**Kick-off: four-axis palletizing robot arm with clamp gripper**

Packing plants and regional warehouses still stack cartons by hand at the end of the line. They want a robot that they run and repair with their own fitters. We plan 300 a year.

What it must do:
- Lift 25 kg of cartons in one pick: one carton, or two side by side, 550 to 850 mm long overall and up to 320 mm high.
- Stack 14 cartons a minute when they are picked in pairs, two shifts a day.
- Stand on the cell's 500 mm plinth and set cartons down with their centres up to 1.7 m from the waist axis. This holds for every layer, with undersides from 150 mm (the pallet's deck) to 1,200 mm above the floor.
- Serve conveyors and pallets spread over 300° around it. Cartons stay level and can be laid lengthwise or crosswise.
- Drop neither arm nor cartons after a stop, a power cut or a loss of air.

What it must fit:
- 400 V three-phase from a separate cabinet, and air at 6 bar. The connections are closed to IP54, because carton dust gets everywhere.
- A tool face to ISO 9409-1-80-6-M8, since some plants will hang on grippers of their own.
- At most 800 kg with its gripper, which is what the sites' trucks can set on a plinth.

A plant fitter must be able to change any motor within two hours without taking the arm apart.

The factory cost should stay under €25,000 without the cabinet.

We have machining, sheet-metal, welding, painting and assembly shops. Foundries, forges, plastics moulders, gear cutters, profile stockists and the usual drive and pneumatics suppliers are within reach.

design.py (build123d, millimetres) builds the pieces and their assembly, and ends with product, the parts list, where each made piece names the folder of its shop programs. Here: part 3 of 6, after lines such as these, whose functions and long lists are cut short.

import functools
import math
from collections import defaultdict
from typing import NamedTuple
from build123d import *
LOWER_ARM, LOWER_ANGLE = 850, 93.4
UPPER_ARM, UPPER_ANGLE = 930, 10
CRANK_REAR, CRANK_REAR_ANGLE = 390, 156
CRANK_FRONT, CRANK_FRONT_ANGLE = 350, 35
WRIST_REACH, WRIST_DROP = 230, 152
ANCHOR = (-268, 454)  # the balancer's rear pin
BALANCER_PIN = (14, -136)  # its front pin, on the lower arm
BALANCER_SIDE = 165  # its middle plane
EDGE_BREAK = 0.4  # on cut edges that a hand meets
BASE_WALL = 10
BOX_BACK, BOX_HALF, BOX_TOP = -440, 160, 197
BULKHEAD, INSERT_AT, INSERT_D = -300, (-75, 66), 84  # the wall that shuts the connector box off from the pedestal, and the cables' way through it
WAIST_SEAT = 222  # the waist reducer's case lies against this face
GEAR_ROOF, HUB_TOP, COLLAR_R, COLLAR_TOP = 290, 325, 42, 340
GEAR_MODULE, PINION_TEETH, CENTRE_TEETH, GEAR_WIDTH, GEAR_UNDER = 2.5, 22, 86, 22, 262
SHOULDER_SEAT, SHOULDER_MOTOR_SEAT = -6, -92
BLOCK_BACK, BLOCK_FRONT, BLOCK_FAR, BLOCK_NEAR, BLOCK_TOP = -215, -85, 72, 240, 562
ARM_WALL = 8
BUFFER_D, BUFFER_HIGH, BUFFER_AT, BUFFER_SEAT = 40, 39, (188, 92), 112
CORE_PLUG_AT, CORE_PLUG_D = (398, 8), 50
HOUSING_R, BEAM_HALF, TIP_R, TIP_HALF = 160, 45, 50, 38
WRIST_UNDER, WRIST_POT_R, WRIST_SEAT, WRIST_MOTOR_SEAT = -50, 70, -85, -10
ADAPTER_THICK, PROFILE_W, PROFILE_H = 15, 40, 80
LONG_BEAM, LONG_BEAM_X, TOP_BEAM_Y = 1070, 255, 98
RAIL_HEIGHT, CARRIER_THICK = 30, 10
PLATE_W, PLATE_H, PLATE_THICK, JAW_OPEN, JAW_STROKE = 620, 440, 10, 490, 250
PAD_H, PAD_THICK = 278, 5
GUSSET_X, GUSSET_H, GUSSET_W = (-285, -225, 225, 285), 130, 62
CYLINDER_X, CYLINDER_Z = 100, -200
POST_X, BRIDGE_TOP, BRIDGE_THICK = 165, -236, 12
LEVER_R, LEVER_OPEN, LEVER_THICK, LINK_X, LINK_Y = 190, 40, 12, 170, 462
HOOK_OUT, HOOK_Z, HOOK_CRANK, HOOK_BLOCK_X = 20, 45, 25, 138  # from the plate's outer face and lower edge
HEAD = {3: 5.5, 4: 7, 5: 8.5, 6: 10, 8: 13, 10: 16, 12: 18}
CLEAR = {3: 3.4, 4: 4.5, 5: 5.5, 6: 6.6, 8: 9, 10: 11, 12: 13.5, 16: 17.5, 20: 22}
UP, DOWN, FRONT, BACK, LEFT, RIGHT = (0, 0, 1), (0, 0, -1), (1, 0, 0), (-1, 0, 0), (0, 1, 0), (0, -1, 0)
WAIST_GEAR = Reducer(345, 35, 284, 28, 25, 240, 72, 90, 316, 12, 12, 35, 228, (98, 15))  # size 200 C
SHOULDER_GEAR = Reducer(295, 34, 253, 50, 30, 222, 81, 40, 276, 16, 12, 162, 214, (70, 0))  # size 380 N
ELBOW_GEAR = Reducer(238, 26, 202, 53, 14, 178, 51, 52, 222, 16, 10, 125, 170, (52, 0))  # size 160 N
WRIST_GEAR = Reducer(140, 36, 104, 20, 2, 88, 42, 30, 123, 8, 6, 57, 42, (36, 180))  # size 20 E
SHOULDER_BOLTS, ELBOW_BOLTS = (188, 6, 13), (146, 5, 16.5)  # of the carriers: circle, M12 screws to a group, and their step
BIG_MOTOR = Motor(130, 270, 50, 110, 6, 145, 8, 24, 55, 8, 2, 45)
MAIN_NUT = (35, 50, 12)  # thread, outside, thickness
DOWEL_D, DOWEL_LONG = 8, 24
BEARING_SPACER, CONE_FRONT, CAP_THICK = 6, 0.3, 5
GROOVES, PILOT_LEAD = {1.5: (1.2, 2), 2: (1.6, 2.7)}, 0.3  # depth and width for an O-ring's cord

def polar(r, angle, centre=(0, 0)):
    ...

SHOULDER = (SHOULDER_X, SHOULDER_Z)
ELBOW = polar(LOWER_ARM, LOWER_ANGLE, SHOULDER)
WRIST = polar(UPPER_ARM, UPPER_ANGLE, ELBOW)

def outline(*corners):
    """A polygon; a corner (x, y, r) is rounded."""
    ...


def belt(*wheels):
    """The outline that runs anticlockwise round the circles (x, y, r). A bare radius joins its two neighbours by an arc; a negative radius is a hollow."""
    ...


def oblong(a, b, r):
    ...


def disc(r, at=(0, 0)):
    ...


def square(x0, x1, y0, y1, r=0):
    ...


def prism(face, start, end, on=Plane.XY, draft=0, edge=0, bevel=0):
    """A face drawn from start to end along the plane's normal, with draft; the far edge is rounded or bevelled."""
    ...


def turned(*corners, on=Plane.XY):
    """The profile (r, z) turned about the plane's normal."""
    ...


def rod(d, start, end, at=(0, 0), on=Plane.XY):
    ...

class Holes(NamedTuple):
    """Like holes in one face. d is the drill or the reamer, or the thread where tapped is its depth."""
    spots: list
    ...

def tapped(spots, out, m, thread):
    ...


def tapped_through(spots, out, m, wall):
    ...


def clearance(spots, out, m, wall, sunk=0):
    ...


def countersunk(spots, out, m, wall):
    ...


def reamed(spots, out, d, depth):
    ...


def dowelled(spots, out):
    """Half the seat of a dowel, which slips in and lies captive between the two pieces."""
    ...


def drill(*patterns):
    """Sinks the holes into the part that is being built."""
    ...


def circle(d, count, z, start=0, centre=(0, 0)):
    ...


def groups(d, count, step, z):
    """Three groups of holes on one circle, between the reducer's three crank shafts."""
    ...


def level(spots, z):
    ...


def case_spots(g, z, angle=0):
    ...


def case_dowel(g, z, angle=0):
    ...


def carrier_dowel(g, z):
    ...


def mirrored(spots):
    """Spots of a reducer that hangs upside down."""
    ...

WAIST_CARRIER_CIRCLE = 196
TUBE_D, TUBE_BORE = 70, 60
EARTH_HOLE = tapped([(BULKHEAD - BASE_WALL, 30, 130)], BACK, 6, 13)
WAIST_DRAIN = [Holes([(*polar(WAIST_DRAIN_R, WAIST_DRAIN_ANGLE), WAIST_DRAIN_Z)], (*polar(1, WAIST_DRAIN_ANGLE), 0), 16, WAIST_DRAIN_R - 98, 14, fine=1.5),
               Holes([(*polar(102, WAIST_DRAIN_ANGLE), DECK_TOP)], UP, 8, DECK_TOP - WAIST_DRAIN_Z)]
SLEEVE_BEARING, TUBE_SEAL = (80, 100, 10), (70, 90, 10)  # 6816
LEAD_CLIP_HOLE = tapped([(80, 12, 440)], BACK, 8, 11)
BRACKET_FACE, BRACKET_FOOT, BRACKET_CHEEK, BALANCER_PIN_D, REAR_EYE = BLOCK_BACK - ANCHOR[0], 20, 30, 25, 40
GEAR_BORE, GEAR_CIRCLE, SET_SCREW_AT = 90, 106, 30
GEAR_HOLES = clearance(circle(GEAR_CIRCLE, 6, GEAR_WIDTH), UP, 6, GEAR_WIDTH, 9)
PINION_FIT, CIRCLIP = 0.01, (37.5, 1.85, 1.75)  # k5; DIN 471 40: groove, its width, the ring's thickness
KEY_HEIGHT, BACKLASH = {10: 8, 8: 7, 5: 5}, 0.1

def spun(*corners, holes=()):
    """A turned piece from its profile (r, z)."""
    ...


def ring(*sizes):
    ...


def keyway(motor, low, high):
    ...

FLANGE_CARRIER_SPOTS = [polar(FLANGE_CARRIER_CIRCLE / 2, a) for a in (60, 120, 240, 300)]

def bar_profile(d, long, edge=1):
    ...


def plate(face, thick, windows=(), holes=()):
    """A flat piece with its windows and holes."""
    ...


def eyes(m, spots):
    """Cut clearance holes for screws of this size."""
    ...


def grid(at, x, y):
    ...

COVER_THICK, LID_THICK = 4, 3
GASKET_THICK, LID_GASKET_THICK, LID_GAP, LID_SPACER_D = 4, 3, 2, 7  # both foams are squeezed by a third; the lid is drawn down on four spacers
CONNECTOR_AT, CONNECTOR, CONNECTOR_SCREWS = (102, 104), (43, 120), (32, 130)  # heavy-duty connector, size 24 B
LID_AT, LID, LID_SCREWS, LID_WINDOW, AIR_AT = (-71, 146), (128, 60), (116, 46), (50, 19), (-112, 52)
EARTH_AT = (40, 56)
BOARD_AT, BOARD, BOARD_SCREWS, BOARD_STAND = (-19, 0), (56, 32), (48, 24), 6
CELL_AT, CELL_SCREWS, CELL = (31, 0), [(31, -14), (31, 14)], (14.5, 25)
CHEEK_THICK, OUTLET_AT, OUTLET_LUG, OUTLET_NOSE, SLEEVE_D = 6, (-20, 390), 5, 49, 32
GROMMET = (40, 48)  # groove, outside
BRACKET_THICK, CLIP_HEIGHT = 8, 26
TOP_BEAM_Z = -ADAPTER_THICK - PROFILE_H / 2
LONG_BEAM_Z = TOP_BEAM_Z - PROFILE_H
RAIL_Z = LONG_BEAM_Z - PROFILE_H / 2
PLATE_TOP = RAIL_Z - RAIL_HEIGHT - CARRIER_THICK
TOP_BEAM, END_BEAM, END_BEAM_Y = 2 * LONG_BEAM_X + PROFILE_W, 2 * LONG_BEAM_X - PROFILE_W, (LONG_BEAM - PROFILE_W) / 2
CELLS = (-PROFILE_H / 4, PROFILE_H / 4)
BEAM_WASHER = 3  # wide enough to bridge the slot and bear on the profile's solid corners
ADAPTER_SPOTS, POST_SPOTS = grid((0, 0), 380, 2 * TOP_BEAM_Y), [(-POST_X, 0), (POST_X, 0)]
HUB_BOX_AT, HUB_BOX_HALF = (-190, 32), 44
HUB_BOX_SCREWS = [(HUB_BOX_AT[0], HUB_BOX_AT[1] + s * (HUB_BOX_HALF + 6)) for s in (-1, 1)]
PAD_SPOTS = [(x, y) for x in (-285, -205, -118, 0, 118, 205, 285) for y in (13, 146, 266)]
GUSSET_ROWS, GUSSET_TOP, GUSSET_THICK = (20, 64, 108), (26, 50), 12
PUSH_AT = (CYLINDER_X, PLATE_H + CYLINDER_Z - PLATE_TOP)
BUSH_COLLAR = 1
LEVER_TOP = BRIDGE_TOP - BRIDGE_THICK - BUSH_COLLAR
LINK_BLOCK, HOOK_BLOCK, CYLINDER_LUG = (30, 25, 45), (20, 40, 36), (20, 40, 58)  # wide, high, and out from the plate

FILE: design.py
LINK_BLOCK_AT = (-LINK_X, PLATE_H + LEVER_TOP - LEVER_THICK + LINK_BLOCK[1] / 2 - PLATE_TOP)
HOOK_CYLINDER_PINS = 202  # from its rear pivot to its rod eye, drawn in
BLOCK_SCREWS = 24
JAW_STOP, JAW_BUFFER, JAW_STOP_X = (16, 40, 60), (25, 15), 222  # each carrier's stop meets a buffer on the end beam, with the carriage still on its rail
LINE_D, LINE_LOOP, LINE_LEGS = 15, (15, 9.8), 1.6  # the clamp's clips: their bundle, its place from the screw, and the thickness under the screw's head
END_CLIP_X, END_CLIP_TURN = 160, 30  # the clip under each end beam points the jaw's loop outward
PLATE_CLIP_HOLE = tapped_through([(22, 340, PLATE_THICK)], UP, 5, PLATE_THICK)
LUG_AT = (8 + CYLINDER_LUG[0] / 2, HOOK_Z + HOOK_CRANK + HOOK_CYLINDER_PINS + 10)
LINK_BLOCK_SPOTS = [(LINK_BLOCK_AT[0] + x, LINK_BLOCK_AT[1]) for x in (-7.5, 7.5)]
GUSSET_SINKS = countersunk([(x, PLATE_H - y, 0) for x in GUSSET_X for y in GUSSET_ROWS], DOWN, 6, PLATE_THICK)
HOOK_SINKS = countersunk([(x, y + s * BLOCK_SCREWS / 2, 0) for x, y in ((-HOOK_BLOCK_X, HOOK_Z), (HOOK_BLOCK_X, HOOK_Z), LUG_AT) for s in (-1, 1)], DOWN, 6, PLATE_THICK)
PAD_HOLES = tapped_through(level(PAD_SPOTS, 0), DOWN, 4, PLATE_THICK)
PLATE_SLOTS = [oblong((x, low), (x, low + 60), 21) for x in (-243, -181, -92, 0, 92, 181, 243) for low in (51, 180) if x or low < 100] + [oblong((x, 322), (x, 390), 25) for x in (-82, 82)]
CLAMP_PLATE = (outline((-PLATE_W / 2, 0, 3), (PLATE_W / 2, 0, 3), (PLATE_W / 2, PLATE_H, 3), (CYLINDER_X + 50, PLATE_H, 5), (CYLINDER_X + 50, PLATE_H + 32, 8), (CYLINDER_X - 50, PLATE_H + 32, 8), (CYLINDER_X - 50, PLATE_H, 5), (-PLATE_W / 2, PLATE_H, 3)),
               PLATE_THICK, PLATE_SLOTS + eyes(10, [PUSH_AT]), [GUSSET_SINKS, HOOK_SINKS, PAD_HOLES, PLATE_CLIP_HOLE, clearance(level(LINK_BLOCK_SPOTS, 0), DOWN, 6, PLATE_THICK)])
PAD = (square(-PLATE_W / 2, PLATE_W / 2, 0, PAD_H, 3), PAD_THICK, eyes(4, PAD_SPOTS), [])
GUSSET = (outline((0, 0), (0, -GUSSET_H), (14, -GUSSET_H, 3), (GUSSET_W, -14, 10), (GUSSET_W, 0)), GUSSET_THICK, [],
          [tapped([(0, -y, GUSSET_THICK / 2) for y in GUSSET_ROWS], BACK, 6, 12), tapped([(x, 0, GUSSET_THICK / 2) for x in GUSSET_TOP], LEFT, 6, 12)])
CARRIAGE_SCREWS, CARRIAGE_Y = (32, 50), 487  # the long carriage takes the grip's 82 N m of pitch and 95 N m of yaw at half its rating
PLATE_BACK = CARRIAGE_Y - JAW_OPEN - PLATE_THICK  # from the carriage's middle
CARRIER_SPOTS = [(x - LONG_BEAM_X, PLATE_BACK - y) for x in GUSSET_X[2:] for y in GUSSET_TOP]
JAW_STOP_Y = END_BEAM_Y - PROFILE_W / 2 - JAW_BUFFER[1] - JAW_STOP[1] / 2
STOP_SPOTS = [(JAW_STOP_X - LONG_BEAM_X, CARRIAGE_Y - JAW_STOP_Y + s * BLOCK_SCREWS / 2) for s in (-1, 1)]  # the other side's carrier lies turned over
CARRIER = (square(-42, 42, PLATE_BACK - GUSSET_W - 2, 50, 4), CARRIER_THICK, [],
           [clearance(level(grid((0, 0), *CARRIAGE_SCREWS), CARRIER_THICK), UP, 5, CARRIER_THICK), clearance(level(CARRIER_SPOTS + STOP_SPOTS, CARRIER_THICK), UP, 6, CARRIER_THICK)])
CYLINDER_BODY, CYLINDER_SIDE, CYLINDER_SCREWS, CYLINDER_NOSE = 106 + JAW_STROKE, 65, 46.5, 37  # ISO 15552, bore 50
COUPLING_D, COUPLING_LONG = 30, 45  # the floating joint between its rod and the plate
CYLINDER_Y = JAW_STROKE - JAW_OPEN + COUPLING_LONG + CYLINDER_NOSE + CYLINDER_BODY / 2
MOUNT_WIDE, MOUNT_FOOT, MOUNT_LEG, MOUNT_THICK, MOUNT_BORE = 76, 50, 120, 10, 40.6
MOUNT_SCREW_AT, MOUNT_FLOAT = 30, 3  # each foot can shift by this under its washers, and so takes the cylinder at whatever length it has
CYLINDER_BAR, BAR_SCREWS = (50, CYLINDER_BODY + 2 * MOUNT_FOOT, 20), (-15, 15)  # it lies under both top beams, and carries the cylinder's two feet
BAR_TOP = TOP_BEAM_Z - PROFILE_H / 2
BAR_HOLES = [clearance([(x, s * TOP_BEAM_Y - CYLINDER_Y, -CYLINDER_BAR[2]) for s in (-1, 1) for x in BAR_SCREWS], DOWN, 8, CYLINDER_BAR[2]),
             tapped_through([(x, s * (CYLINDER_BODY / 2 + MOUNT_SCREW_AT), -CYLINDER_BAR[2]) for s in (-1, 1) for x in BAR_SCREWS], DOWN, 8, CYLINDER_BAR[2])]
MOUNT_AXIS = BAR_TOP - CYLINDER_BAR[2] - CYLINDER_Z
MOUNT_FOOT_HOLES = Holes([(x, MOUNT_SCREW_AT, MOUNT_THICK) for x in BAR_SCREWS], UP, 8 + 2 * MOUNT_FLOAT, MOUNT_THICK + 1)
MOUNT_LEG_HOLES = clearance([(x, MOUNT_THICK, z) for x, z in grid((0, MOUNT_AXIS), CYLINDER_SCREWS, CYLINDER_SCREWS)], LEFT, 8, MOUNT_THICK)
# The carton sensor sits on the edge of the front mount, and looks down past the lever at the pick, inside the closed jaws.
SENSOR_SEAT, SENSOR_SCREWS = Plane((-MOUNT_WIDE / 2, MOUNT_THICK / 2, MOUNT_AXIS), LEFT, BACK), [(0, -9), (0, 9)]
SENSOR_HOLES = tapped([tuple(SENSOR_SEAT.from_local_coords(p)) for p in SENSOR_SCREWS], BACK, 4, 7)
BRIDGE = (oblong(*POST_SPOTS, 26), BRIDGE_THICK, [], [countersunk(level(POST_SPOTS, 0), DOWN, 10, BRIDGE_THICK), tapped_through([(0, 0, 0)], DOWN, 12, BRIDGE_THICK)])
LEVER = (belt((-LEVER_R, 0, 14), (0, 0, 24), (LEVER_R, 0, 14), (0, 0, 24)), LEVER_THICK, [], [reamed([(0, 0, LEVER_THICK)], UP, 18, LEVER_THICK + 2), tapped_through([(s * LEVER_R, 0, LEVER_THICK) for s in (-1, 1)], UP, 10, LEVER_THICK)])
LEVER_SHOULDER, LEVER_PLAY, LEVER_BUSH, LEVER_SPOT = 12, 0.2, 5, 26
LEVER_SUNK = LEVER_THICK - (LEVER_SHOULDER - LEVER_PLAY - 2 * BUSH_COLLAR)  # its hub is faced from below, so that the pivot's shoulder seats whatever the plate measures
# The valve plate is seen from behind: X toward the near jaw, Y up.
VALVES_AT, REGULATOR_AT, VALVE_PLATE_THICK = ((-72, -152), (112, -152)), (-72, -72), 6
VALVE_SCREWS, REGULATOR_SCREWS = [(-11, -12), (11, -12)], [(-27, 16), (27, 16)]
CHECK_AT, CHECK_HALF = (VALVES_AT[1][0], VALVES_AT[1][1] - 59), (24, 17)  # the check valves are plugged into the outlets of the jaws' valve
CHECK_SCREWS = [(-18, 0), (18, 0)]
VALVE_PLATE_SPOTS = [(x, LONG_BEAM_Z + CELLS[1]) for x in (-150, 20, 160)]
VALVE_PLATE_HOLES = [tapped_through([(x + a, y + b, VALVE_PLATE_THICK) for (x, y), screws in ((VALVES_AT[0], VALVE_SCREWS), (VALVES_AT[1], VALVE_SCREWS), (CHECK_AT, CHECK_SCREWS), (REGULATOR_AT, REGULATOR_SCREWS))
                                     for a, b in screws], UP, 4, VALVE_PLATE_THICK)]
CHECK_TAB = [(CHECK_AT[0] + s * (CHECK_HALF[0] + 3), y, 4) for s in (-1, 1) for y in (RAIL_Z, CHECK_AT[1] - CHECK_HALF[1])[::-s]]
VALVE_PLATE = (outline((-190, RAIL_Z, 4), *CHECK_TAB, (180, RAIL_Z, 4), (180, -100, 4), (-34, -100, 4), (-34, -44, 4), (-110, -44, 4), (-110, -100, 4), (-190, -100, 4)), VALVE_PLATE_THICK, eyes(8, VALVE_PLATE_SPOTS), VALVE_PLATE_HOLES)
# The hose bracket stands on the far top beam, seen from outside. Its clip takes the pull of the two lines that cross the flange.
HOSE_BRACKET_THICK, HOSE_BRACKET_SPOTS = 6, [(x, TOP_BEAM_Z + CELLS[1]) for x in (150, 200)]
HOSE_CLIP_HOLE = tapped_through([(209, 12, HOSE_BRACKET_THICK)], UP, 5, HOSE_BRACKET_THICK)
HOSE_BRACKET = (outline((136, -48, 4), (218, -48, 4), (218, 38, 4), (202, 38, 4), (136, -24, 4)), HOSE_BRACKET_THICK, eyes(8, HOSE_BRACKET_SPOTS), [HOSE_CLIP_HOLE])


def make_clamp_plate():
    face, thick, windows, holes = CLAMP_PLATE
    with BuildPart() as leaf:
        add(plate(face, thick, windows))
        chamfer(leaf.faces().filter_by(Plane.XY).edges(), EDGE_BREAK)
        drill(*holes)
    return leaf.part


def make_grip_pad():
    return plate(*PAD)


def make_gusset():
    return plate(*GUSSET)


def make_jaw_carrier():
    return plate(*CARRIER)

def make_cylinder_mount():
    """An angle: its foot lies on z = 0, and the cylinder against y = 0."""
    section = outline((0, 0), (MOUNT_FOOT, 0), (MOUNT_FOOT, MOUNT_THICK), (MOUNT_THICK, MOUNT_THICK), (MOUNT_THICK, MOUNT_LEG), (0, MOUNT_LEG))
    with BuildPart() as mount:
        add(prism(section, -MOUNT_WIDE / 2, MOUNT_WIDE / 2, Plane.YZ))
        add(rod(MOUNT_BORE, 1, -MOUNT_THICK - 1, (0, MOUNT_AXIS), Plane.XZ), mode=Mode.SUBTRACT)
        drill(MOUNT_FOOT_HOLES, MOUNT_LEG_HOLES, SENSOR_HOLES)
    return mount.part


def make_cylinder_bar():
    with BuildPart() as bar:
        Box(*CYLINDER_BAR, align=(Align.CENTER, Align.CENTER, Align.MAX))
        drill(*BAR_HOLES)
    return bar.part


def make_bridge():
    return plate(*BRIDGE)


def make_lever():
    with BuildPart() as lever:
        add(plate(*LEVER))
        add(rod(LEVER_SPOT, -1, LEVER_SUNK), mode=Mode.SUBTRACT)
    return lever.part


def make_valve_plate():
    return plate(*VALVE_PLATE)


def make_hose_bracket():
    return plate(*HOSE_BRACKET)


POST = (45, -ADAPTER_THICK - BRIDGE_TOP)
POST_HOLES = [tapped([(0, 0, 0)], DOWN, 10, 24), tapped([(0, 0, POST[1])], UP, 10, 24)]
EYE_REACH, EYE_THREAD, EYE_WIDE, EYE_PITCH = 43, 17, 14, 1.25  # rod end M10 x 1.25
LEVER_END = polar(LEVER_R, LEVER_OPEN)
LINK = math.dist(LEVER_END, (LINK_X, LINK_Y))
LINK_ROD = LINK - 2 * (EYE_REACH - EYE_THREAD)


def make_bridge_post():
    return spun(*bar_profile(*POST), holes=POST_HOLES)


def make_link_rod():
    return spun(*bar_profile(10, LINK_ROD, 0.5))


# Blocks stand on the clamp plate with their feet on z = 0.
LINK_BLOCK_HOLES = [tapped([(x - LINK_BLOCK_AT[0], 0, 0) for x, _ in LINK_BLOCK_SPOTS], DOWN, 6, 12), tapped([(0, -LINK_BLOCK[1] / 2, JAW_OPEN - LINK_Y)], RIGHT, 10, 14)]
FOOT_HOLES = tapped([(0, s * BLOCK_SCREWS / 2, 0) for s in (-1, 1)], DOWN, 6, 12)
HOOK_BLOCK_HOLES = [FOOT_HOLES, reamed([(HOOK_BLOCK[0] / 2, 0, HOOK_OUT)], FRONT, 18, HOOK_BLOCK[0] + 2)]
LUG_HOLES = [FOOT_HOLES, tapped([(-CYLINDER_LUG[0] / 2, -10, HOOK_OUT + HOOK_CRANK)], BACK, 6, 13)]


def block(size, holes):
    return plate(square(-size[0] / 2, size[0] / 2, -size[1] / 2, size[1] / 2), size[2], holes=holes)


def make_link_block():
    return block(LINK_BLOCK, LINK_BLOCK_HOLES)


def make_hook_block():
    return block(HOOK_BLOCK, HOOK_BLOCK_HOLES)


def make_cylinder_lug():
    return block(CYLINDER_LUG, LUG_HOLES)


def make_jaw_stop():
    return block(JAW_STOP, [FOOT_HOLES])


# The hook is built about its shaft: X along it, -Y away from the plate, Z up.
HOOK_SHAFT, HOOK_FLAT, COMB_THICK, COMB_BEND = (15.96, 2 * HOOK_BLOCK_X + HOOK_BLOCK[0]), 6, 3, 3
COMB_HALF, COMB_REACH, COMB_LEG, FINGER_X, FINGER_W = HOOK_BLOCK_X - HOOK_BLOCK[0] / 2 - 1.3, 70, 70, (-166, 0, 166), 46
CRANK_THICK = 20
COMB_SPOTS, CRANK_SPOTS = [(x, 0) for x in (-105, -35, 105)], [(EYE_WIDE / 2 + x, 0) for x in (5, 15)]
HOOK_SHAFT_HOLES = tapped_through(level(COMB_SPOTS + CRANK_SPOTS, HOOK_FLAT), UP, 5, HOOK_FLAT + HOOK_SHAFT[0] / 2)
CRANK_FOOT = HOOK_FLAT + COMB_THICK
HOOK_CRANK_CORNERS = ((8, CRANK_FOOT), (8, CRANK_FOOT + 9), (-8, CRANK_FOOT + 9, 6), (-20, 37, 10), (-37, 37, 11), (-37, CRANK_FOOT, 6))
HOOK_CRANK_HOLES = [clearance(level(CRANK_SPOTS, CRANK_FOOT + 9), UP, 5, 9), tapped_through([(EYE_WIDE / 2, -HOOK_CRANK, HOOK_CRANK)], BACK, 10, CRANK_THICK)]


def make_hook_shaft():
    d, long = HOOK_SHAFT
    with BuildPart() as shaft:
        add(Plane.YZ.offset(-long / 2).location * turned(*bar_profile(d, long)))
        add(prism(square(-COMB_HALF - 0.2, COMB_HALF + 0.2, -d, d), HOOK_FLAT, d), mode=Mode.SUBTRACT)
        drill(HOOK_SHAFT_HOLES)
    return shaft.part


def comb_corners(tip):
    """The comb seen from above, with its fingers out to tip."""
    w, edge = FINGER_W / 2, FINGER_X[2] + FINGER_W / 2
    half = [(COMB_HALF, 8), (COMB_HALF, -27), (edge, -27), (edge, -tip), (edge - FINGER_W, -tip), (edge - FINGER_W, -44), (w, -44), (w, -tip)]
    return half + [(-x, y) for x, y in half[::-1]]


def make_hook_comb():
    top, edge = HOOK_FLAT + COMB_THICK, FINGER_X[2] + FINGER_W
    section = outline((8, HOOK_FLAT), (8, top), (-COMB_REACH, top, COMB_BEND + COMB_THICK), (-COMB_REACH, top - COMB_LEG), (COMB_THICK - COMB_REACH, top - COMB_LEG), (COMB_THICK - COMB_REACH, HOOK_FLAT, COMB_BEND))
    with BuildPart() as comb:
        add(prism(section, -edge, edge, Plane.YZ))
        add(prism(outline(*comb_corners(COMB_REACH + 1)), -COMB_LEG, top + 1), mode=Mode.INTERSECT)
        drill(clearance(level(COMB_SPOTS + CRANK_SPOTS, top), UP, 5, COMB_THICK))
    return comb.part


def make_hook_crank():
    with BuildPart() as crank:
        add(prism(outline(*HOOK_CRANK_CORNERS), EYE_WIDE / 2, EYE_WIDE / 2 + CRANK_THICK, Plane.YZ))
        drill(*HOOK_CRANK_HOLES)
    return crank.part


# ---------------------------------------------------------------- bought: fasteners
def socket(across, top, deep):
    with BuildSketch() as key:
        RegularPolygon(across / 2, 6, major_radius=False)
    return prism(key.face(), top - deep, top + 1)


@functools.cache
def screw(kind, m, long):
    r, tip = m / 2, [(0, -long), (m / 2 - min(0.6, 0.12 * m), -long), (m / 2, min(0.6, 0.12 * m) - long)]
    button = {3: 5.7, 4: 7.6, 5: 9.5, 6: 10.5, 8: 14}.get(m, 0) / 2
    head, top, across = {"ISO4762": ([(r, 0), (HEAD[m] / 2, 0), (HEAD[m] / 2, 0.9 * m), (HEAD[m] / 2 - 0.1 * m, m)], m, 0.8 * m),
                         "ISO7380": ([(r, 0), (button, 0), (button, 0.1 * m), (0.8 * button, 0.35 * m), (0.45 * button, 0.55 * m)], 0.55 * m, 0.62 * m),
                         "ISO10642": ([(r, -0.62 * m), (1.12 * m, 0)], 0, 0.62 * m), "ISO4026": ([(r, 0)], 0, 0.5 * m)}[kind]
    with BuildPart() as piece:
        add(turned(*tip, *head, (0, top)))
        add(socket(across, top, 0.5 * m), mode=Mode.SUBTRACT)
    return piece.part


def make_shoulder_screw(d, shoulder, m, long):
    with BuildPart() as piece:
        add(turned((0, -long), (m / 2, -long), (m / 2, 0), (d / 2 - 0.02, 0), (d / 2 - 0.02, shoulder), (0.75 * d, shoulder), (0.75 * d, shoulder + 0.65 * d), (0, shoulder + 0.65 * d)))
        add(socket(d / 2, shoulder + 0.65 * d, 0.4 * d), mode=Mode.SUBTRACT)
    return piece.part


def hex_nut(across, m, thick):
    with BuildPart() as nut:
        with BuildSketch():
            RegularPolygon(across / 2, 6, major_radius=False)
            Circle(m / 2, mode=Mode.SUBTRACT)
        extrude(amount=thick)
    return nut.part


def make_lock_nut():
    m, od, thick = MAIN_NUT
    with BuildPart() as nut:
        add(turned((m / 2, 0), (od / 2 - 2, 0), (od / 2, 2), (od / 2, thick), (m / 2, thick)))
        with PolarLocations(od / 2, 4):
            Box(4, 5, 3 * thick, mode=Mode.SUBTRACT)
    return nut.part


def make_slot_nut(m):
    with BuildPart() as nut:
        add(prism(outline((-6.75, 0), (-6.75, -4), (-4.35, -6.4), (4.35, -6.4), (6.75, -4), (6.75, 0), (3.9, 0), (3.9, 1.2), (-3.9, 1.2), (-3.9, 0)), -11, 11, Plane.YZ))
        Cylinder(m / 2, 20, mode=Mode.SUBTRACT)
    return nut.part


def key_length(motor):
    return motor.shaft - 15


def key_solid(motor):
    low = motor.shaft - 4 - key_length(motor)
    return prism(oblong((0, low + motor.key / 2), (0, motor.shaft - 4 - motor.key / 2), motor.key / 2), motor.shaft_d / 2 - KEY_HEIGHT[motor.key] / 2 - 0.5, motor.shaft_d / 2 + KEY_HEIGHT[motor.key] / 2 - 0.5, Plane.YZ)


def make_key(motor):
    with BuildPart() as key:
        add(key_solid(motor))
    return key.part


def make_dowel():
    return spun(*bar_profile(DOWEL_D - 0.01, DOWEL_LONG, 0.8))


def make_circlip():
    r, thick = CIRCLIP[0] / 2, CIRCLIP[2]
    with BuildPart() as clip:
        add([rod(2 * r + 7, 0, thick, (0, 0.9)), prism(square(-7.5, 7.5, -r - 5.5, 0, 1), 0, thick)])
        add([rod(2 * r, -1, 2), prism(square(-2.5, 2.5, -r - 7, 0), -1, 2), *[rod(2.5, -1, 2, (x, -r - 3)) for x in (-5, 5)]], mode=Mode.SUBTRACT)
    return clip.part


def make_grease_nipple():
    with BuildPart() as nipple:
        add(turned((0, -6), (3, -6), (3, 3), (2, 4), (2, 6), (3.2, 8), (2.2, 10), (0, 10)))
        add(hex_nut(7, 3, 3))
    return nipple.part


def make_drain_plug():
    with BuildPart() as plug:
        add(turned((0, -6), (3, -6), (3, 0), (5, 0), (5, 3), (0, 3)))
        add(socket(3, 3, 3), mode=Mode.SUBTRACT)
    return plug.part


def make_sump_plug():
    with BuildPart() as plug:
        add(turned(*bar_profile(16, 10)))
        add(socket(8, 10, 5), mode=Mode.SUBTRACT)
    return plug.part


def make_core_plug():
    r = CORE_PLUG_D / 2
    return spun((0, -1), (r - 3, -1), (r - 3, -ARM_WALL - 3), (r - 1, -ARM_WALL - 3), (r + 1, -ARM_WALL), (r, -ARM_WALL), (r, 0), (r + 3, 0), (r + 2, 1.5), (0, 2))


def make_beam_washer():
    return spun((4.5, 0), (14, 0), (14, BEAM_WASHER), (4.5, BEAM_WASHER))


def make_lid_spacer():
    return ring(4.3, LID_SPACER_D, 0, LID_GAP, 0.2)


def make_earth_lug():
    with BuildPart() as lug:
        add([prism(belt((0, 0, 6), (10, 0, 2.5)), 0, 1), rod(5, 10, 22, (0, 2.5), Plane.YZ)])
        add(rod(6.4, -1, 2), mode=Mode.SUBTRACT)
    return lug.part


def make_buffer():
    r = BUFFER_D / 2
    return spun((0, -20), (4, -20), (4, 0), (r, 0), (r, BUFFER_HIGH - 3), (r - 3, BUFFER_HIGH), (0, BUFFER_HIGH))


def make_jaw_buffer():
    r, high = JAW_BUFFER[0] / 2, JAW_BUFFER[1]
    return spun((0, -10), (4, -10), (4, 0), (r, 0), (r, high - 1.5), (r - 1.5, high), (0, high))


def make_flanged_bush(long):
    return spun((8, 0), (12, 0), (12, BUSH_COLLAR), (9, BUSH_COLLAR), (9, long), (8, long))


# ---------------------------------------------------------------- bought: bearings and seals
LEAN = math.tan(math.radians(14))  # of the taper rollers


def raceway(b, z, side):
    return (b.bore + b.od) / 4 + side * 0.11 * (b.od - b.bore) * math.hypot(1, LEAN) + (z - b.cup / 2) * LEAN


def make_cup(b):
    return spun((raceway(b, 0, 1) + 0.04, 0), (b.od / 2 - 0.5, 0), (b.od / 2, 0.5), (b.od / 2, b.cup), (raceway(b, b.cup, 1) + 0.04, b.cup))


@functools.cache
def make_cone(b):
    rib, low = b.cup + 0.6, CONE_FRONT
    with BuildPart() as cone:
        add(turned((b.bore / 2, low), (raceway(b, low, -1) + 0.3, low), (raceway(b, rib, -1) + 0.3, rib), (raceway(b, rib, -1) + 2, rib), (raceway(b, rib, -1) + 2, b.width), (b.bore / 2 + 0.6, b.width), (b.bore / 2, b.width - 0.6)))
        with Locations(*[Rot(0, 0, 20 * k) * Pos(raceway(b, b.cup / 2, 0), 0, b.cup / 2) * Rot(0, 14, 0) for k in range(18)]):
            Cylinder(0.11 * (b.od - b.bore), 0.8 * b.cup)
    return cone.part


def make_lip_seal(d, od, wide):
    return spun((d / 2, 0), (od / 2, 0), (od / 2, wide), (od / 2 - 2, wide), (od / 2 - 2, 2), (d / 2 + 2.5, 2), (d / 2 + 2.5, wide - 1), (d / 2, wide - 2))


def make_ball_ring(size, inner):
    d, od, wide = size
    mid, land, ball = (d + od) / 4, 0.075 * (od - d), 0.14 * (od - d)
    with BuildPart() as piece:
        add(turned((d / 2, 0), (mid - land, 0), (mid - land, wide), (d / 2, wide)) if inner else turned((mid + land, 0), (od / 2, 0), (od / 2, wide), (mid + land, wide)))
        with Locations((0, 0, wide / 2)):
            Torus(mid, ball if inner else ball + 0.04, mode=Mode.ADD if inner else Mode.SUBTRACT)
    return piece.part


# ---------------------------------------------------------------- bought: reducers and motors
WAIST_CARRIER_HOLES = tapped(circle(WAIST_CARRIER_CIRCLE, 12, WAIST_GEAR.height), UP, 12, 24)
WAIST_GREASE_WAY = Holes(mirrored(level(WAIST_DRAIN[1].spots, WAIST_GEAR.height)), UP, 8, WAIST_GEAR.height + WAIST_GEAR.spigot)
SHOULDER_CARRIER_HOLES = clearance(groups(*SHOULDER_BOLTS, 1 - SHOULDER_GEAR.spigot), DOWN, 12, SHOULDER_GEAR.spigot + SHOULDER_GEAR.height, 13)
ELBOW_CARRIER_HOLES = tapped(groups(*ELBOW_BOLTS, ELBOW_GEAR.height), UP, 12, 26)
WRIST_CARRIER_HOLES = tapped(level(FLANGE_CARRIER_SPOTS, WRIST_GEAR.height), UP, 10, 19)
SHOULDER_WHEELS, ELBOW_WHEELS = (54, 86), (45, 60)  # the first stage's three wheels: their distance from the axis, and the diameter of their pockets
WRIST_CASE_SINK = 14
SHAFT_END_HOLE = tapped([(0, 0, BIG_MOTOR.shaft)], UP, 8, 19)  # DIN 332 DS M8
CORD = 2  # of the reducers' O-rings
GROOVE_DEEP, GROOVE_WIDE = GROOVES[CORD]


def set_screw_at(motor):
    return SET_SCREW_AT - 8 * (motor.key < 8)


def spigot_seal(d):
    """The middle diameter of the O-ring round a spigot."""
    return d + GROOVE_WIDE + 2


def groove(d, floor):
    return rod(d + GROOVE_WIDE, floor, floor + GROOVE_DEEP).cut(rod(d - GROOVE_WIDE, floor, floor + GROOVE_DEEP))


def make_reducer_case(g, threaded=False, sunk=0):
    r, top, inside = g.spigot_d / 2, g.flange + g.nose, g.carrier_d / 2 + 0.05
    with BuildPart() as case:
        add(turned((inside, -g.spigot), (r - 1, -g.spigot), (r, 1 - g.spigot), (r, 0), (g.flange_d / 2, 0), (g.flange_d / 2, g.flange), (r, g.flange), (r, top),
                   (inside + 4, top), (inside + 4, top - 7), (inside, top - 7), (inside, g.flange - 14), (inside + 4, g.flange - 14), (inside + 4, -8), (inside, -8)))
        spots = case_spots(g, 0)
        add([groove(spigot_seal(g.spigot_d), 0)] + [rod(g.screw if threaded else CLEAR[g.screw], -1, g.flange + 1, p[:2]) for p in spots], mode=Mode.SUBTRACT)
        if sunk:
            add([prism(oblong(p[:2], (1.3 * p[0], 1.3 * p[1]), 6), g.flange - sunk, top) for p in spots], mode=Mode.SUBTRACT)
        drill(dowelled(case_dowel(g, 0), DOWN))
    return case.part


def make_reducer_carrier(g, *holes, wheels=()):
    """The output, with the two cycloid discs between its main bearings."""
    r, bore, back, middle = g.carrier_d / 2, g.bore / 2, -g.spigot + 1, (g.flange - 22) / 2
    with BuildPart() as carrier:
        add(turned((bore, back), (r, back), (r, -7.95), (r + 3.5, -7.95), (r + 3.5, middle - 0.5), (r - 4, middle - 0.5), (r - 4, middle + 0.5), (r + 3.5, middle + 0.5), (r + 3.5, g.flange - 14.05), (r, g.flange - 14.05),
                   (r, g.height - 0.5), (r - 0.5, g.height), (bore, g.height)))
        if wheels:
            shafts = [polar(wheels[0], a) for a in (60, 180, 300)]
            add([rod(wheels[1], g.height - 14, g.height, at) for at in shafts], mode=Mode.SUBTRACT)
            add([rod(d, g.height - 14, g.height - drop, at) for at in shafts for d, drop in ((wheels[1] - 4, 4), (16, 2))])
        add(groove(g.face_seal, g.height - GROOVE_DEEP), mode=Mode.SUBTRACT)
        drill(*holes, dowelled(carrier_dowel(g, g.height), UP))
    return carrier.part


def make_reducer_seal(g):
    return ring(g.carrier_d - 0.5, g.carrier_d + 8.6, g.flange + g.nose - 7, g.flange + g.nose - 1)


def make_o_ring(d, cord=CORD):
    with BuildPart() as seal:
        with Locations((0, 0, GROOVES[cord][0] / 2)):
            Torus(d / 2, cord / 2)
    return seal.part


def pilot_seal(m):
    return m.pilot_d + m.cord, m.cord


def make_input_gear(g, motor, face):
    """It sits on the motor's shaft and is built from the motor's flange; face is where the reducer's case is bolted."""
    r, shaft, start, neck, end = g.bore / 2 - 0.5, motor.shaft_d / 2, motor.pilot + 2, face + g.height - 16, face + g.height - 4
    with BuildPart() as gear:
        add(turned((shaft, start), (r, start), (r, neck - 1), (r - 1, neck), (10, neck), (10, end), (0, end), (0, motor.shaft), (shaft, motor.shaft)))
        add([keyway(motor, 0, motor.shaft), rod(6, -r - 1, 0, (0, set_screw_at(motor)), Plane.YZ)], mode=Mode.SUBTRACT)
    return gear.part


def make_input_sleeve():
    """The waist reducer's hollow input, at its height above the floor."""
    inside, r, under, top = TUBE_D / 2 + 1.5, WAIST_GEAR.bore / 2 - 0.05, GEAR_UNDER - 10, GEAR_ROOF + 12
    with BuildPart() as sleeve:
        add(turned((inside, WAIST_SEAT - 10), (r, WAIST_SEAT - 10), (r, under), (62, under), (62, GEAR_UNDER), (GEAR_BORE / 2 - 0.01, GEAR_UNDER), (GEAR_BORE / 2 - 0.01, GEAR_UNDER + GEAR_WIDTH), (43, GEAR_UNDER + GEAR_WIDTH),
                   (43, top - SLEEVE_BEARING[2]), (SLEEVE_BEARING[0] / 2, top - SLEEVE_BEARING[2]), (SLEEVE_BEARING[0] / 2, top), (inside, top)))
        add([rod(6, under - 1, GEAR_UNDER + 1, p[:2]) for p in GEAR_HOLES.spots], mode=Mode.SUBTRACT)
    return sleeve.part


def motor_sizes(m):
    """Radii of the stator's outside and inside and of the bearings; where the stator's front, its back and the rear wall lie."""
    return 0.4 * m.side, 0.25 * m.side, 0.2 * m.side, -24, 26 + m.brake - m.body, 12 - m.body


def plug_spots(m):
    return [(0.15 * m.side, m.side / 2, -0.58 * m.body), (0.15 * m.side, 0.34 * m.side, -m.body - m.cap / 2)]


def make_motor_frame(m):
    half, notch, cap = m.side / 2, m.circle / math.sqrt(8) - m.screw - 1, 0.34 * m.side
    outer, _, race, *_, wall = motor_sizes(m)
    quarter = [(half, -notch, 2), (half, notch, 2), (notch + 3, notch, 2), (notch, notch + 3, 2)]
    with BuildPart() as frame:
        add(prism(square(-half, half, -half, half, 0.07 * m.side), -12, 0))
        add(prism(outline(*[(x * c - y * s, x * s + y * c, r) for c, s in ((1, 0), (0, 1), (-1, 0), (0, -1)) for x, y, r in quarter]), -12, -m.body, edge=1.5))
        add([prism(square(-cap, cap, -cap, cap, 0.13 * m.side), -m.body, -m.body - m.cap, edge=4), rod(m.pilot_d, 0, m.pilot)])
        for a in (0, 180, 270):
            add([Rot(0, 0, a) * prism(square(half - 3, half + 1, y - 2, y + 2), -20, 48 - m.body) for y in (-0.18 * m.side, 0, 0.18 * m.side)], mode=Mode.SUBTRACT)
        add(turned((0, m.pilot + 1), (m.shaft_d / 2 + 1, m.pilot + 1), (m.shaft_d / 2 + 1, -2), (race, -2), (race, -14), (outer, -14), (outer, wall), (race, wall), (race, -m.body), (cap - 6, -m.body), (cap - 6, 4 - m.body - m.cap), (0, 4 - m.body - m.cap)), mode=Mode.SUBTRACT)
        add([rod(CLEAR[m.screw], -13, 1, p[:2]) for p in circle(m.circle, 4, 0, 45)], mode=Mode.SUBTRACT)
    return frame.part


def make_motor_stator(m):
    outer, inner, _, front, back, _ = motor_sizes(m)
    return spun((inner, front), (inner + 3, front), (inner + 3, front + 7), (outer - 4, front + 7), (outer - 4, front), (outer, front), (outer, back), (outer - 4, back), (outer - 4, back - 7), (inner + 3, back - 7), (inner + 3, back), (inner, back))


def make_motor_rotor(m):
    _, inner, _, front, back, wall = motor_sizes(m)
    r, end = m.shaft_d / 2, -m.body - m.cap + 10
    with BuildPart() as rotor:
        add(turned((0, end), (4, end), (4, -m.body), (r + 0.5, -m.body), (r + 0.5, wall + 0.05), (r + 3, wall + 0.05), (r + 3, back), (inner - 0.6, back), (inner - 0.6, front), (r + 3, front), (r + 3, -14.05), (r + 0.5, -14.05), (r + 0.5, m.pilot + 2),
                   (r - 0.01, m.pilot + 2), (r - 0.01, m.shaft - 0.5), (r - 0.5, m.shaft), (0, m.shaft)))
        add(key_solid(m), mode=Mode.SUBTRACT)
        if m is BIG_MOTOR:
            drill(SHAFT_END_HOLE)
    return rotor.part


def make_motor_bearing(m):
    return ring(m.shaft_d + 1.08, 2 * motor_sizes(m)[2], -12, 0)


def make_motor_brake(m):
    outer, *_, wall = motor_sizes(m)
    return spun((m.shaft_d / 2 + 3.5, wall + 2), (outer - 8, wall + 2), (outer - 8, wall), (outer - 1, wall), (outer - 1, wall + m.brake - 10), (outer - 6, wall + m.brake - 10), (outer - 6, wall + m.brake - 5), (outer - 1, wall + m.brake - 5), (outer - 1, wall + m.brake), (m.shaft_d / 2 + 3.5, wall + m.brake))


def make_motor_encoder(m):
    return ring(8.4, 0.68 * m.side - 12, 8 - m.body - m.cap, -m.body - 2)


def plug_size(m):
    return 0.09 * m.side + 2, 0.2 * m.side, 0.33 * m.side  # radius, height of the outlet, reach


def make_motor_plug(m):
    r, high, reach = plug_size(m)
    with BuildPart() as plug:
        add([turned((0, 0), (r, 0), (r, 8), (r - 2, 8), (r - 2, high + r - 4), (r - 4, high + r - 2), (0, high + r - 2)), rod(2 * r - 6, 0, reach - 9, (0, high), Plane.YZ), rod(2 * r - 3, reach - 10, reach, (0, high), Plane.YZ)])
    return plug.part


# ---------------------------------------------------------------- bought: balancer, connector, clips
BALANCER_FRONT = polar(math.hypot(*BALANCER_PIN), LOWER_ANGLE + math.degrees(math.atan2(BALANCER_PIN[1], BALANCER_PIN[0])), SHOULDER)
BALANCER = math.dist(BALANCER_FRONT, ANCHOR)
BALANCER_OUT, BALANCER_IN, BARREL_END, CHAMBER_END = 5, 120, 440, 420  # travel left each way; the arm takes 1 and 96
CLIP_STUD = BRACKET_THICK - 0.5
BUNDLE, BUNDLE_AT, STRAND_R, SPREAD = (11, 7, 8, 7, 8, 7), (0, -10), 9, 1.3  # elbow power and encoder, flange power and encoder, air, the clamp's signals; in a seal they lie further apart
BUNDLE_WAYS = [(d, polar(STRAND_R, 180 + 60 * k)) for k, d in enumerate(BUNDLE)]
MOTOR_LEADS = [(11, (-15.5, 9), (-7, 3)), (7, (-5, 17), (-5, -8.5)), (11, (15.5, 9), (7, 3)), (7, (5, 17), (5, -8.5))]  # power and encoder of waist and shoulder, in the tube and in their clip
TUBE_WAYS = [lead[:2] for lead in MOTOR_LEADS] + [(d, (x + BUNDLE_AT[0], y + BUNDLE_AT[1])) for d, (x, y) in BUNDLE_WAYS]
INSERT_WALL = BASE_WALL + 0.5


def make_balancer_barrel():
    """From its front eye; X toward the rear pin."""
    chamber = CHAMBER_END - BALANCER_OUT - 30 - BALANCER_IN
    with BuildPart() as barrel:
        add(turned((0, 120), (38, 120), (38, 352), (39, 353), (39, 362), (37, 372), (30, 378), (29, BARREL_END), (18.05, BARREL_END), (18.05, CHAMBER_END), (24, CHAMBER_END), (24, chamber), (0, chamber), on=Plane.YZ))
        add([rod(56, -48, 48), prism(square(0, 105, -22, 22), -30, 30), prism(square(-50, 50, -42, 42, 16), 100, 140, Plane.YZ)])
        add([rod(13, 42, 46, (120, y)) for y in (-22, 22)])
        add([rod(BALANCER_PIN_D + 0.02, -50, 50), rod(46, 145, chamber - 6, on=Plane.YZ)], mode=Mode.SUBTRACT)
    return barrel.part


def make_balancer_rod():
    piston = CHAMBER_END - BALANCER_OUT
    with BuildPart() as piece:
        add([rod(47.9, piston - 30, piston, on=Plane.YZ), rod(36, piston, BALANCER - 18, on=Plane.YZ), rod(52, -REAR_EYE / 2, REAR_EYE / 2, (BALANCER, 0))])
        add(rod(BALANCER_PIN_D + 0.02, -50, 50, (BALANCER, 0)), mode=Mode.SUBTRACT)
    return piece.part


def make_connector_housing():
    w, h = CONNECTOR[0] / 2, CONNECTOR[1] / 2
    with BuildPart() as housing:
        add([prism(square(-w, w, -h - 11, h + 11, 4), 0, 4), prism(square(-w, w, -h, h, 5), 4, 29), prism(square(-16, 16, -54, 54, 2), -18, 40)])
        add([prism(square(-9, 9, s * (h + 0.2), s * (h + 7)), 18, 56) for s in (-1, 1)] + [prism(square(-9, 9, -h - 7, h + 7), 14, 20)])
        add([rod(CLEAR[4], -1, 5, p) for p in grid((0, 0), *CONNECTOR_SCREWS)], mode=Mode.SUBTRACT)
    return housing.part


def make_connector_hood():
    w, h = CONNECTOR[0] / 2, CONNECTOR[1] / 2
    with BuildPart() as hood:
        add(prism(outline((-h, 29), (h, 29), (h, 78, 6), (h - 16, 102, 8), (-h, 102, 6)), -w, w, Plane.YZ))
        fillet(hood.edges().filter_by(lambda e: abs(e.position_at(0).X - e.position_at(1).X) < 0.1 and e.position_at(0.5).Z > 30), 4)
        add([Pos(0, -14, 102) * hex_nut(36, 22, 8), Pos(0, -14, 110) * turned((11, 0), (17, 0), (17, 12), (13, 18), (11, 18))])
        add([prism(square(-17, 17, -55, 55, 2), 28, 80), rod(22, 70, 130, (0, -14))], mode=Mode.SUBTRACT)
    return hood.part


def make_air_inlet():
    with BuildPart() as inlet:
        add([turned((3, -14), (6, -14), (6, -6), (7, -6), (7, 16), (6, 16), (6, 20), (3, 20)), hex_nut(17, 8, 6)])
    return inlet.part


def make_cell_holder():
    with BuildPart() as holder:
        add([prism(square(-16, 16, -18, 18, 3), 0, 5), prism(square(-16, 16, -9, 9), 5, 17)])
        add([rod(CELL[0] + 0.04, -CELL[1] / 2, CELL[1] / 2, (0, 12), Plane.YZ), *[rod(3, -1, 6, (0, y)) for _, y in CELL_SCREWS]], mode=Mode.SUBTRACT)
    return holder.part


def make_cell():
    return spun(*bar_profile(*CELL, 0.5))


def cable_seal(groove, outside, wall, ways, squeeze=0.2):
    """A split rubber seal that is squeezed into a wall, and grips each line in a way of its own."""
    with BuildPart() as seal:
        r = groove / 2 + squeeze
        add(turned((0, -3), (groove / 2 - 1, -3), (r + 0.8, -0.5), (r + 0.8, 0), (r, 0), (r, wall), (outside / 2, wall), (outside / 2, wall + 3), (0, wall + 3)))
        add([rod(d, -4, wall + 4, (SPREAD * x, SPREAD * y)) for d, (x, y) in ways], mode=Mode.SUBTRACT)
    return seal.part


def make_grommet():
    return cable_seal(*GROMMET, CHEEK_THICK, BUNDLE_WAYS)


def make_cable_insert():
    return cable_seal(INSERT_D, INSERT_D + 10, INSERT_WALL, TUBE_WAYS, squeeze=2)


def make_clip_insert():
    return plate(disc(SLEEVE_D / 2 + 0.5), 22, [disc(d / 2, at) for d, _, at in MOTOR_LEADS])


def make_standoff():
    return hex_nut(5.5, 3, 2 * BOARD_STAND)


def make_cable_clip():
    with BuildPart() as clip:
        add([rod(SLEEVE_D + 7, -11, 11, (0, CLIP_HEIGHT), Plane.YZ), prism(square(-9, 9, -29, 29, 2), CLIP_HEIGHT - 3, CLIP_HEIGHT + 3), rod(8, -CLIP_STUD, 0), rod(15, 0, 10)])
        add([rod(8, CLIP_HEIGHT - 6, CLIP_HEIGHT + 7, (0, y)) for y in (-24, 24)])
        add(rod(SLEEVE_D + 1, -12, 12, (0, CLIP_HEIGHT), Plane.YZ), mode=Mode.SUBTRACT)
    return clip.part


def make_line_clip():
    """Its screw stands on the origin, and the lines run along X."""
    with BuildPart() as clip:
        add([rod(2 * LINE_LOOP[1] - 0.2, -6, 6, LINE_LOOP, Plane.YZ), prism(square(-6, 6, -7, LINE_LOOP[0] + 2), 0, LINE_LEGS)])
        add([rod(LINE_D, -7, 7, LINE_LOOP, Plane.YZ), rod(CLEAR[5], -1, 2)], mode=Mode.SUBTRACT)
    return clip.part


# ---------------------------------------------------------------- bought: the clamp's guides and pneumatics
RAIL_HIGH, RAIL_SINK, RAIL_SCREWS = 17.5, 8.5, range(-510, 511, 60)
CARRIAGE_STEEL, CARRIAGE_LONG = 65.2, 92.2
JAW_SWITCHES, HOOK_SWITCHES, SWITCH_SLOT = (-52, 56 - CYLINDER_BODY), [38.5 + out for out in (0, 2 * HOOK_CRANK)], 12  # along each cylinder, over its piston's magnet at both ends of the stroke
HOOK_BORE, HOOK_BARREL, HOOK_ROD, HOOK_PORTS, HOOK_THROTTLE = 32, 33.6, 12, (20, 112), (-37, 18)  # each throttle stands out so far, and its socket rises so high
BOX_PORTS = [(y, z) for z in (6.5, 17.5) for y in range(-36, 37, 12)]
CORNER_WIDE, CORNER_LEG, CORNER_WALL = 38, 76, 6
CORNER_HOLES = [clearance([(0, PROFILE_H / 2 + c, CORNER_WALL) for c in CELLS], UP, 8, CORNER_WALL), clearance([(0, CORNER_WALL, PROFILE_H / 2 + c) for c in CELLS], LEFT, 8, CORNER_WALL)]


def make_corner_bracket():
    half = CORNER_WIDE / 2
    with BuildPart() as bracket:
        add(prism(outline((0, 0), (CORNER_LEG, 0), (CORNER_LEG, 8), (8, CORNER_LEG), (0, CORNER_LEG)), -half, half, Plane.YZ))
        add(prism(square(CORNER_WALL, CORNER_LEG + 1, CORNER_WALL, CORNER_LEG + 1), 4 - half, half - 4, Plane.YZ), mode=Mode.SUBTRACT)
        drill(*CORNER_HOLES)
    return bracket.part


def rail_section(play, long):
    w, waist, h = 10 + play, 7.3 + play, RAIL_HIGH
    half = [(w, -play), (w, 0.45 * h), (waist, 0.58 * h), (waist, 0.68 * h), (w, 0.8 * h), (w, h - 1 + play), (w - 1, h + play)]
    return prism(outline(*half, *[(-y, z) for y, z in half[::-1]]), -long / 2, long / 2, Plane.YZ)


def make_rail():
    with BuildPart() as rail:
        add(rail_section(0, LONG_BEAM))
        drill(Holes([(x, 0, RAIL_HIGH) for x in RAIL_SCREWS], UP, 6, RAIL_HIGH + 1, counterbore=(9.5, RAIL_SINK)))
    return rail.part


def make_carriage():
    with BuildPart() as carriage:
        add([prism(square(-CARRIAGE_STEEL / 2, CARRIAGE_STEEL / 2, -22, 22), 4.6, RAIL_HEIGHT), prism(square(-CARRIAGE_LONG / 2, CARRIAGE_LONG / 2, -21, 21), 5, RAIL_HEIGHT - 1)])
        add([rail_section(0.05, 100), *[rod(5, RAIL_HEIGHT - 8, RAIL_HEIGHT + 1, p) for p in grid((0, 0), *CARRIAGE_SCREWS[::-1])]], mode=Mode.SUBTRACT)
    return carriage.part


def make_jaw_cylinder():
    half, cap = CYLINDER_SIDE / 2, 33
    with BuildPart() as body:
        add([prism(square(-half, half, -half, half, 6), z, z - cap) for z in (0, cap - CYLINDER_BODY)] + [prism(square(1.5 - half, half - 1.5, 1.5 - half, half - 1.5, 8), -cap, cap - CYLINDER_BODY), rod(40, -CYLINDER_BODY - 4, 27)])
        add([rod(16, -half - 22, 1 - half, (0, z), Plane.YZ) for z in (-cap / 2, cap / 2 - CYLINDER_BODY)])
        add([prism(square(x - half, 6.5 - half, SWITCH_SLOT - w, SWITCH_SLOT + w), z - 14, z + 14) for x, w in ((0, 2), (3, 3)) for z in JAW_SWITCHES], mode=Mode.SUBTRACT)  # the switches are wedged in one long slot
        add([rod(50, -cap, cap - CYLINDER_BODY), rod(20.1, -cap, 28)] + [rod(8, z - 18, z + 18, p) for z in (0, -CYLINDER_BODY) for p in grid((0, 0), CYLINDER_SCREWS, CYLINDER_SCREWS)], mode=Mode.SUBTRACT)
    return body.part


def make_jaw_piston():
    low, high = 33 - CYLINDER_BODY, -33 - JAW_STROKE
    return spun((0, low), (24.95, low), (24.95, high), (10, high), (10, CYLINDER_NOSE), (5, CYLINDER_NOSE), (5, CYLINDER_NOSE - 18), (0, CYLINDER_NOSE - 18))


def make_coupling_stud():
    """From the rod's end. Its head slides sideways in the housing, and rocks there."""
    with BuildPart() as stud:
        add([turned((0, -15), (5, -15), (5, 17), (9, 17), (9, 23), (0, 23)), hex_nut(17, 9, 6)])
    return stud.part

def make_coupling_housing():
    r, floor = COUPLING_D / 2, COUPLING_LONG - 18
    return spun((0, 23.03), (10, 23.03), (10, 16.97), (6.5, 16.97), (6.5, 12), (r, 12), (r, 29), (10, 31), (10, COUPLING_LONG), (5, COUPLING_LONG), (5, floor), (0, floor))


def make_jaw_switch():
    with BuildPart() as switch:
        add([prism(square(-w, w, -14, 14), 0, high) for w, high in ((3, 3.5), (2, 5))])
    return switch.part


def make_hook_switch():
    """On a band round the barrel."""
    with BuildPart() as switch:
        add([ring(HOOK_BARREL, HOOK_BARREL + 1.4, -4, 4, 0.1), prism(square(HOOK_BARREL / 2 + 0.2, HOOK_BARREL / 2 + 7.7, -4, 4, 1), -9, 9)])
    return switch.part


def make_hook_cylinder():
    """From its rear pivot; the rod points to +z. The end lock stands out from the square front cap, with the knob that lifts it."""
    r, (out, rise) = HOOK_BARREL / 2, HOOK_THROTTLE
    with BuildPart() as body:
        add([turned((0, 12), (r + 2, 12), (r + 2, 29), (r, 29), (r, 100), (13, 100), (13, 148), (0, 148)), prism(square(-19, 19, -19, 19, 3), 98, 126), rod(24, -7.95, 7.95, on=Plane.YZ), prism(square(-7.95, 7.95, -12, 12), 0, 13)])
        add([rod(d, 18, reach, (0, HOOK_PORTS[1]), Plane.YZ) for d, reach in ((15, 48), (20, 40))] + [rod(20, 48, 62, (0, HOOK_PORTS[1]), Plane.YZ)])
        add([part for z in HOOK_PORTS for part in (rod(12, -16.5, out - 7, (0, z), Plane.YZ), rod(10, z, z - rise, (out, 0)))])
        add([rod(HOOK_BORE, 29, 109), rod(HOOK_ROD + 0.1, 100, 150), rod(8.02, -9, 9, on=Plane.YZ)], mode=Mode.SUBTRACT)
    return body.part


def make_hook_piston():
    r, high = HOOK_BORE / 2 - 0.05, 109 - 2 * HOOK_CRANK
    return spun((0, 29), (r, 29), (r, high), (HOOK_ROD / 2, high), (HOOK_ROD / 2, 152), (5, 152), (5, 175.3), (4.3, 176), (0, 176))


def make_rod_eye():
    """The ball's bore runs along z, the shank points to +x."""
    with BuildPart() as eye:
        add([rod(26, -5.2, 5.2), rod(13, 11, EYE_REACH, on=Plane.YZ), Plane.YZ.offset(EYE_REACH - 6.5).location * hex_nut(17, 10, 6.5)])
        add(rod(10, EYE_REACH - 20, EYE_REACH + 1, on=Plane.YZ), mode=Mode.SUBTRACT)
        Sphere(9.55, mode=Mode.SUBTRACT)
    return eye.part


def make_rod_eye_ball():
    with BuildPart() as ball:
        Sphere(9.52)
        Box(20, 20, EYE_WIDE, mode=Mode.INTERSECT)
        Cylinder(5.02, 20, mode=Mode.SUBTRACT)
    return ball.part


def make_valve_body():
    with BuildPart() as valve:
        add([prism(square(-24, 24, -17.5, 17.5, 1), 0, 26), rod(13, -34, -17, (0, 14), Plane.XZ), *[rod(13, 17, 34, (x, 14), Plane.XZ) for x in (-14, 14)], *[rod(8, -27, -17, (x, 14), Plane.XZ) for x in (-16, 16)]])
        add([rod(CLEAR[4], -1, 27, (x, y)) for x, y in VALVE_SCREWS], mode=Mode.SUBTRACT)
    return valve.part


def make_valve_coil():
    with BuildPart() as coil:
        add([prism(square(24, 42, -15, 15, 2), 1, 25), prism(square(42, 72, -14, 14, 3), 0.5, 27), prism(square(46, 70, -12, 12, 3), 27, 50, edge=2), rod(12, 72, 82, (0, 14), Plane.YZ)])
    return coil.part


def make_check_valve():
    """Two stems above, a release button for each side in front, and two elbows below."""
    wide, high = CHECK_HALF
    with BuildPart() as block:
        add(prism(square(-wide, wide, -high, high, 1), 0, 26))
        for s in (-1, 1):
            add([rod(8, 1 - high, -high - 8, (14 * s, 14), Plane.XZ), rod(8, 26, 30, (8 * s, 6)), rod(11, high - 1, high + 10, (14 * s, 14), Plane.XZ), rod(13, -2, 21, (14 * s, -high - 10))])
        add([rod(CLEAR[4], -1, 27, p) for p in CHECK_SCREWS], mode=Mode.SUBTRACT)
    return block.part


def make_regulator():
    with BuildPart() as body:
        add([prism(square(-20, 20, -24, 26, 5), 0, 34), prism(square(-34, 34, 9, 23, 2), 0, 4), rod(44, 34, 58, (0, -6)), rod(13, -40, 32, (0, 14), Plane.XZ), rod(13, 0, 34, (-6, 14), Plane.YZ), rod(26, -46, 0, (-10, 17), Plane.YZ)])
        add([rod(38, 56, 59, (0, -6)), *[rod(CLEAR[4], -1, 5, p) for p in REGULATOR_SCREWS]], mode=Mode.SUBTRACT)
    return body.part


def make_dump_valve():
    with BuildPart() as valve:
        add([prism(square(8, 34, 26, 44, 2), 2, 30), prism(square(10, 32, 44, 62, 3), 4, 26, edge=2), rod(10, 30, 44, (21, 35))])
    return valve.part


def make_gauge_dial():
    return ring(2, 38, 56, 57.5)


def make_sensor():
    with BuildPart() as sensor:
        add([prism(square(-9, 9, -16, 16, 2), 0, 11), rod(8, 16, 19, (0, 5.5), Plane.XZ)])
        add([rod(CLEAR[4], -1, 12, p) for p in SENSOR_SCREWS], mode=Mode.SUBTRACT)
    return sensor.part


def make_signal_box():
    with BuildPart() as box:
        add([prism(square(-15, 15, -HUB_BOX_HALF, HUB_BOX_HALF, 3), 0, 25, edge=2), prism(square(-8, 8, -HUB_BOX_HALF - 12, HUB_BOX_HALF + 12, 3), 0, 4), rod(14, 25, 36, (0, 8)), *[rod(9, -24, -14, port, Plane.YZ) for port in BOX_PORTS]])
        add([rod(CLEAR[4], -1, 5, (0, y - HUB_BOX_AT[1])) for _, y in HUB_BOX_SCREWS], mode=Mode.SUBTRACT)
    return box.part


# ---------------------------------------------------------------- where the links stand
def link(at, angle=0):
    return Plane((at[0], 0, at[1]), (math.cos(math.radians(angle)), 0, math.sin(math.radians(angle))), RIGHT).location


def lift(z):
    return Pos(0, 0, z)


def facing(at, out, along=None):
    return Plane(origin=at, x_dir=along, z_dir=out).location


def on(frame, places):
    return [frame * place for place in places]


def spots(frame, points, z, out=UP):
    return [frame * facing((*p[:2], z), out) for p in points]


def point(frame, *at):
    return [round(v, 3) for v in (frame * Pos(*at)).position]


def heading(frame, way):
    return [round(v, 6) + 0 for v in (frame * Pos(*way)).position - frame.position]


WORLD, FLIP = Location(), Rot(180, 0, 0)
CRANK_PIVOTS = polar(CRANK_REAR, CRANK_REAR_ANGLE, ELBOW), polar(CRANK_FRONT, CRANK_FRONT_ANGLE, ELBOW)
WRIST_PIVOT = polar(CRANK_FRONT, CRANK_FRONT_ANGLE, WRIST)
SIDE, BRACKET, LOWER, UPPER, CRANK, HAND = link((0, 0)), link(ANCHOR), link(SHOULDER, LOWER_ANGLE), link(ELBOW, UPPER_ANGLE), link(ELBOW), link(WRIST)
PANEL = facing((BOX_BACK, 0, 0), BACK, RIGHT)
PLUG, BATTERY = PANEL * Pos(*CONNECTOR_AT, COVER_THICK), PANEL * Pos(*LID_AT, COVER_THICK + LID_GAP)
EARTH_LUGS = [facing(EARTH_HOLE.spots[0], BACK, RIGHT), PANEL * facing((*EARTH_AT, 0), DOWN, LEFT)]
BOARD_PLACE = BATTERY * Pos(*BOARD_AT, -2 * BOARD_STAND) * FLIP
HORN, INSERT = link((BLOCK_BACK, BLOCK_TOP)), facing((BULKHEAD - 0.4, *INSERT_AT), FRONT, DOWN)
LEAD_CLIP = facing(LEAD_CLIP_HOLE.spots[0], BACK, UP)
LEAD_GRIP = Pos((LEAD_CLIP * Pos(-11, 0, CLIP_HEIGHT)).position)
OUTLET = link(OUTLET_AT) * lift(BLOCK_NEAR + CHEEK_THICK)
BALANCER_PLACE = link(BALANCER_FRONT, math.degrees(math.atan2(ANCHOR[1] - BALANCER_FRONT[1], ANCHOR[0] - BALANCER_FRONT[0]))) * lift(BALANCER_SIDE)
WAIST_REDUCER, SHOULDER_REDUCER, ELBOW_REDUCER = lift(WAIST_SEAT) * FLIP, link(SHOULDER) * lift(SHOULDER_SEAT), UPPER * lift(BEAM_HALF)
FLANGE_AXIS = Pos(WRIST[0] + WRIST_REACH, 0, WRIST[1])
WRIST_REDUCER, TOOL = FLANGE_AXIS * lift(WRIST_SEAT) * FLIP, FLANGE_AXIS * lift(-WRIST_DROP)
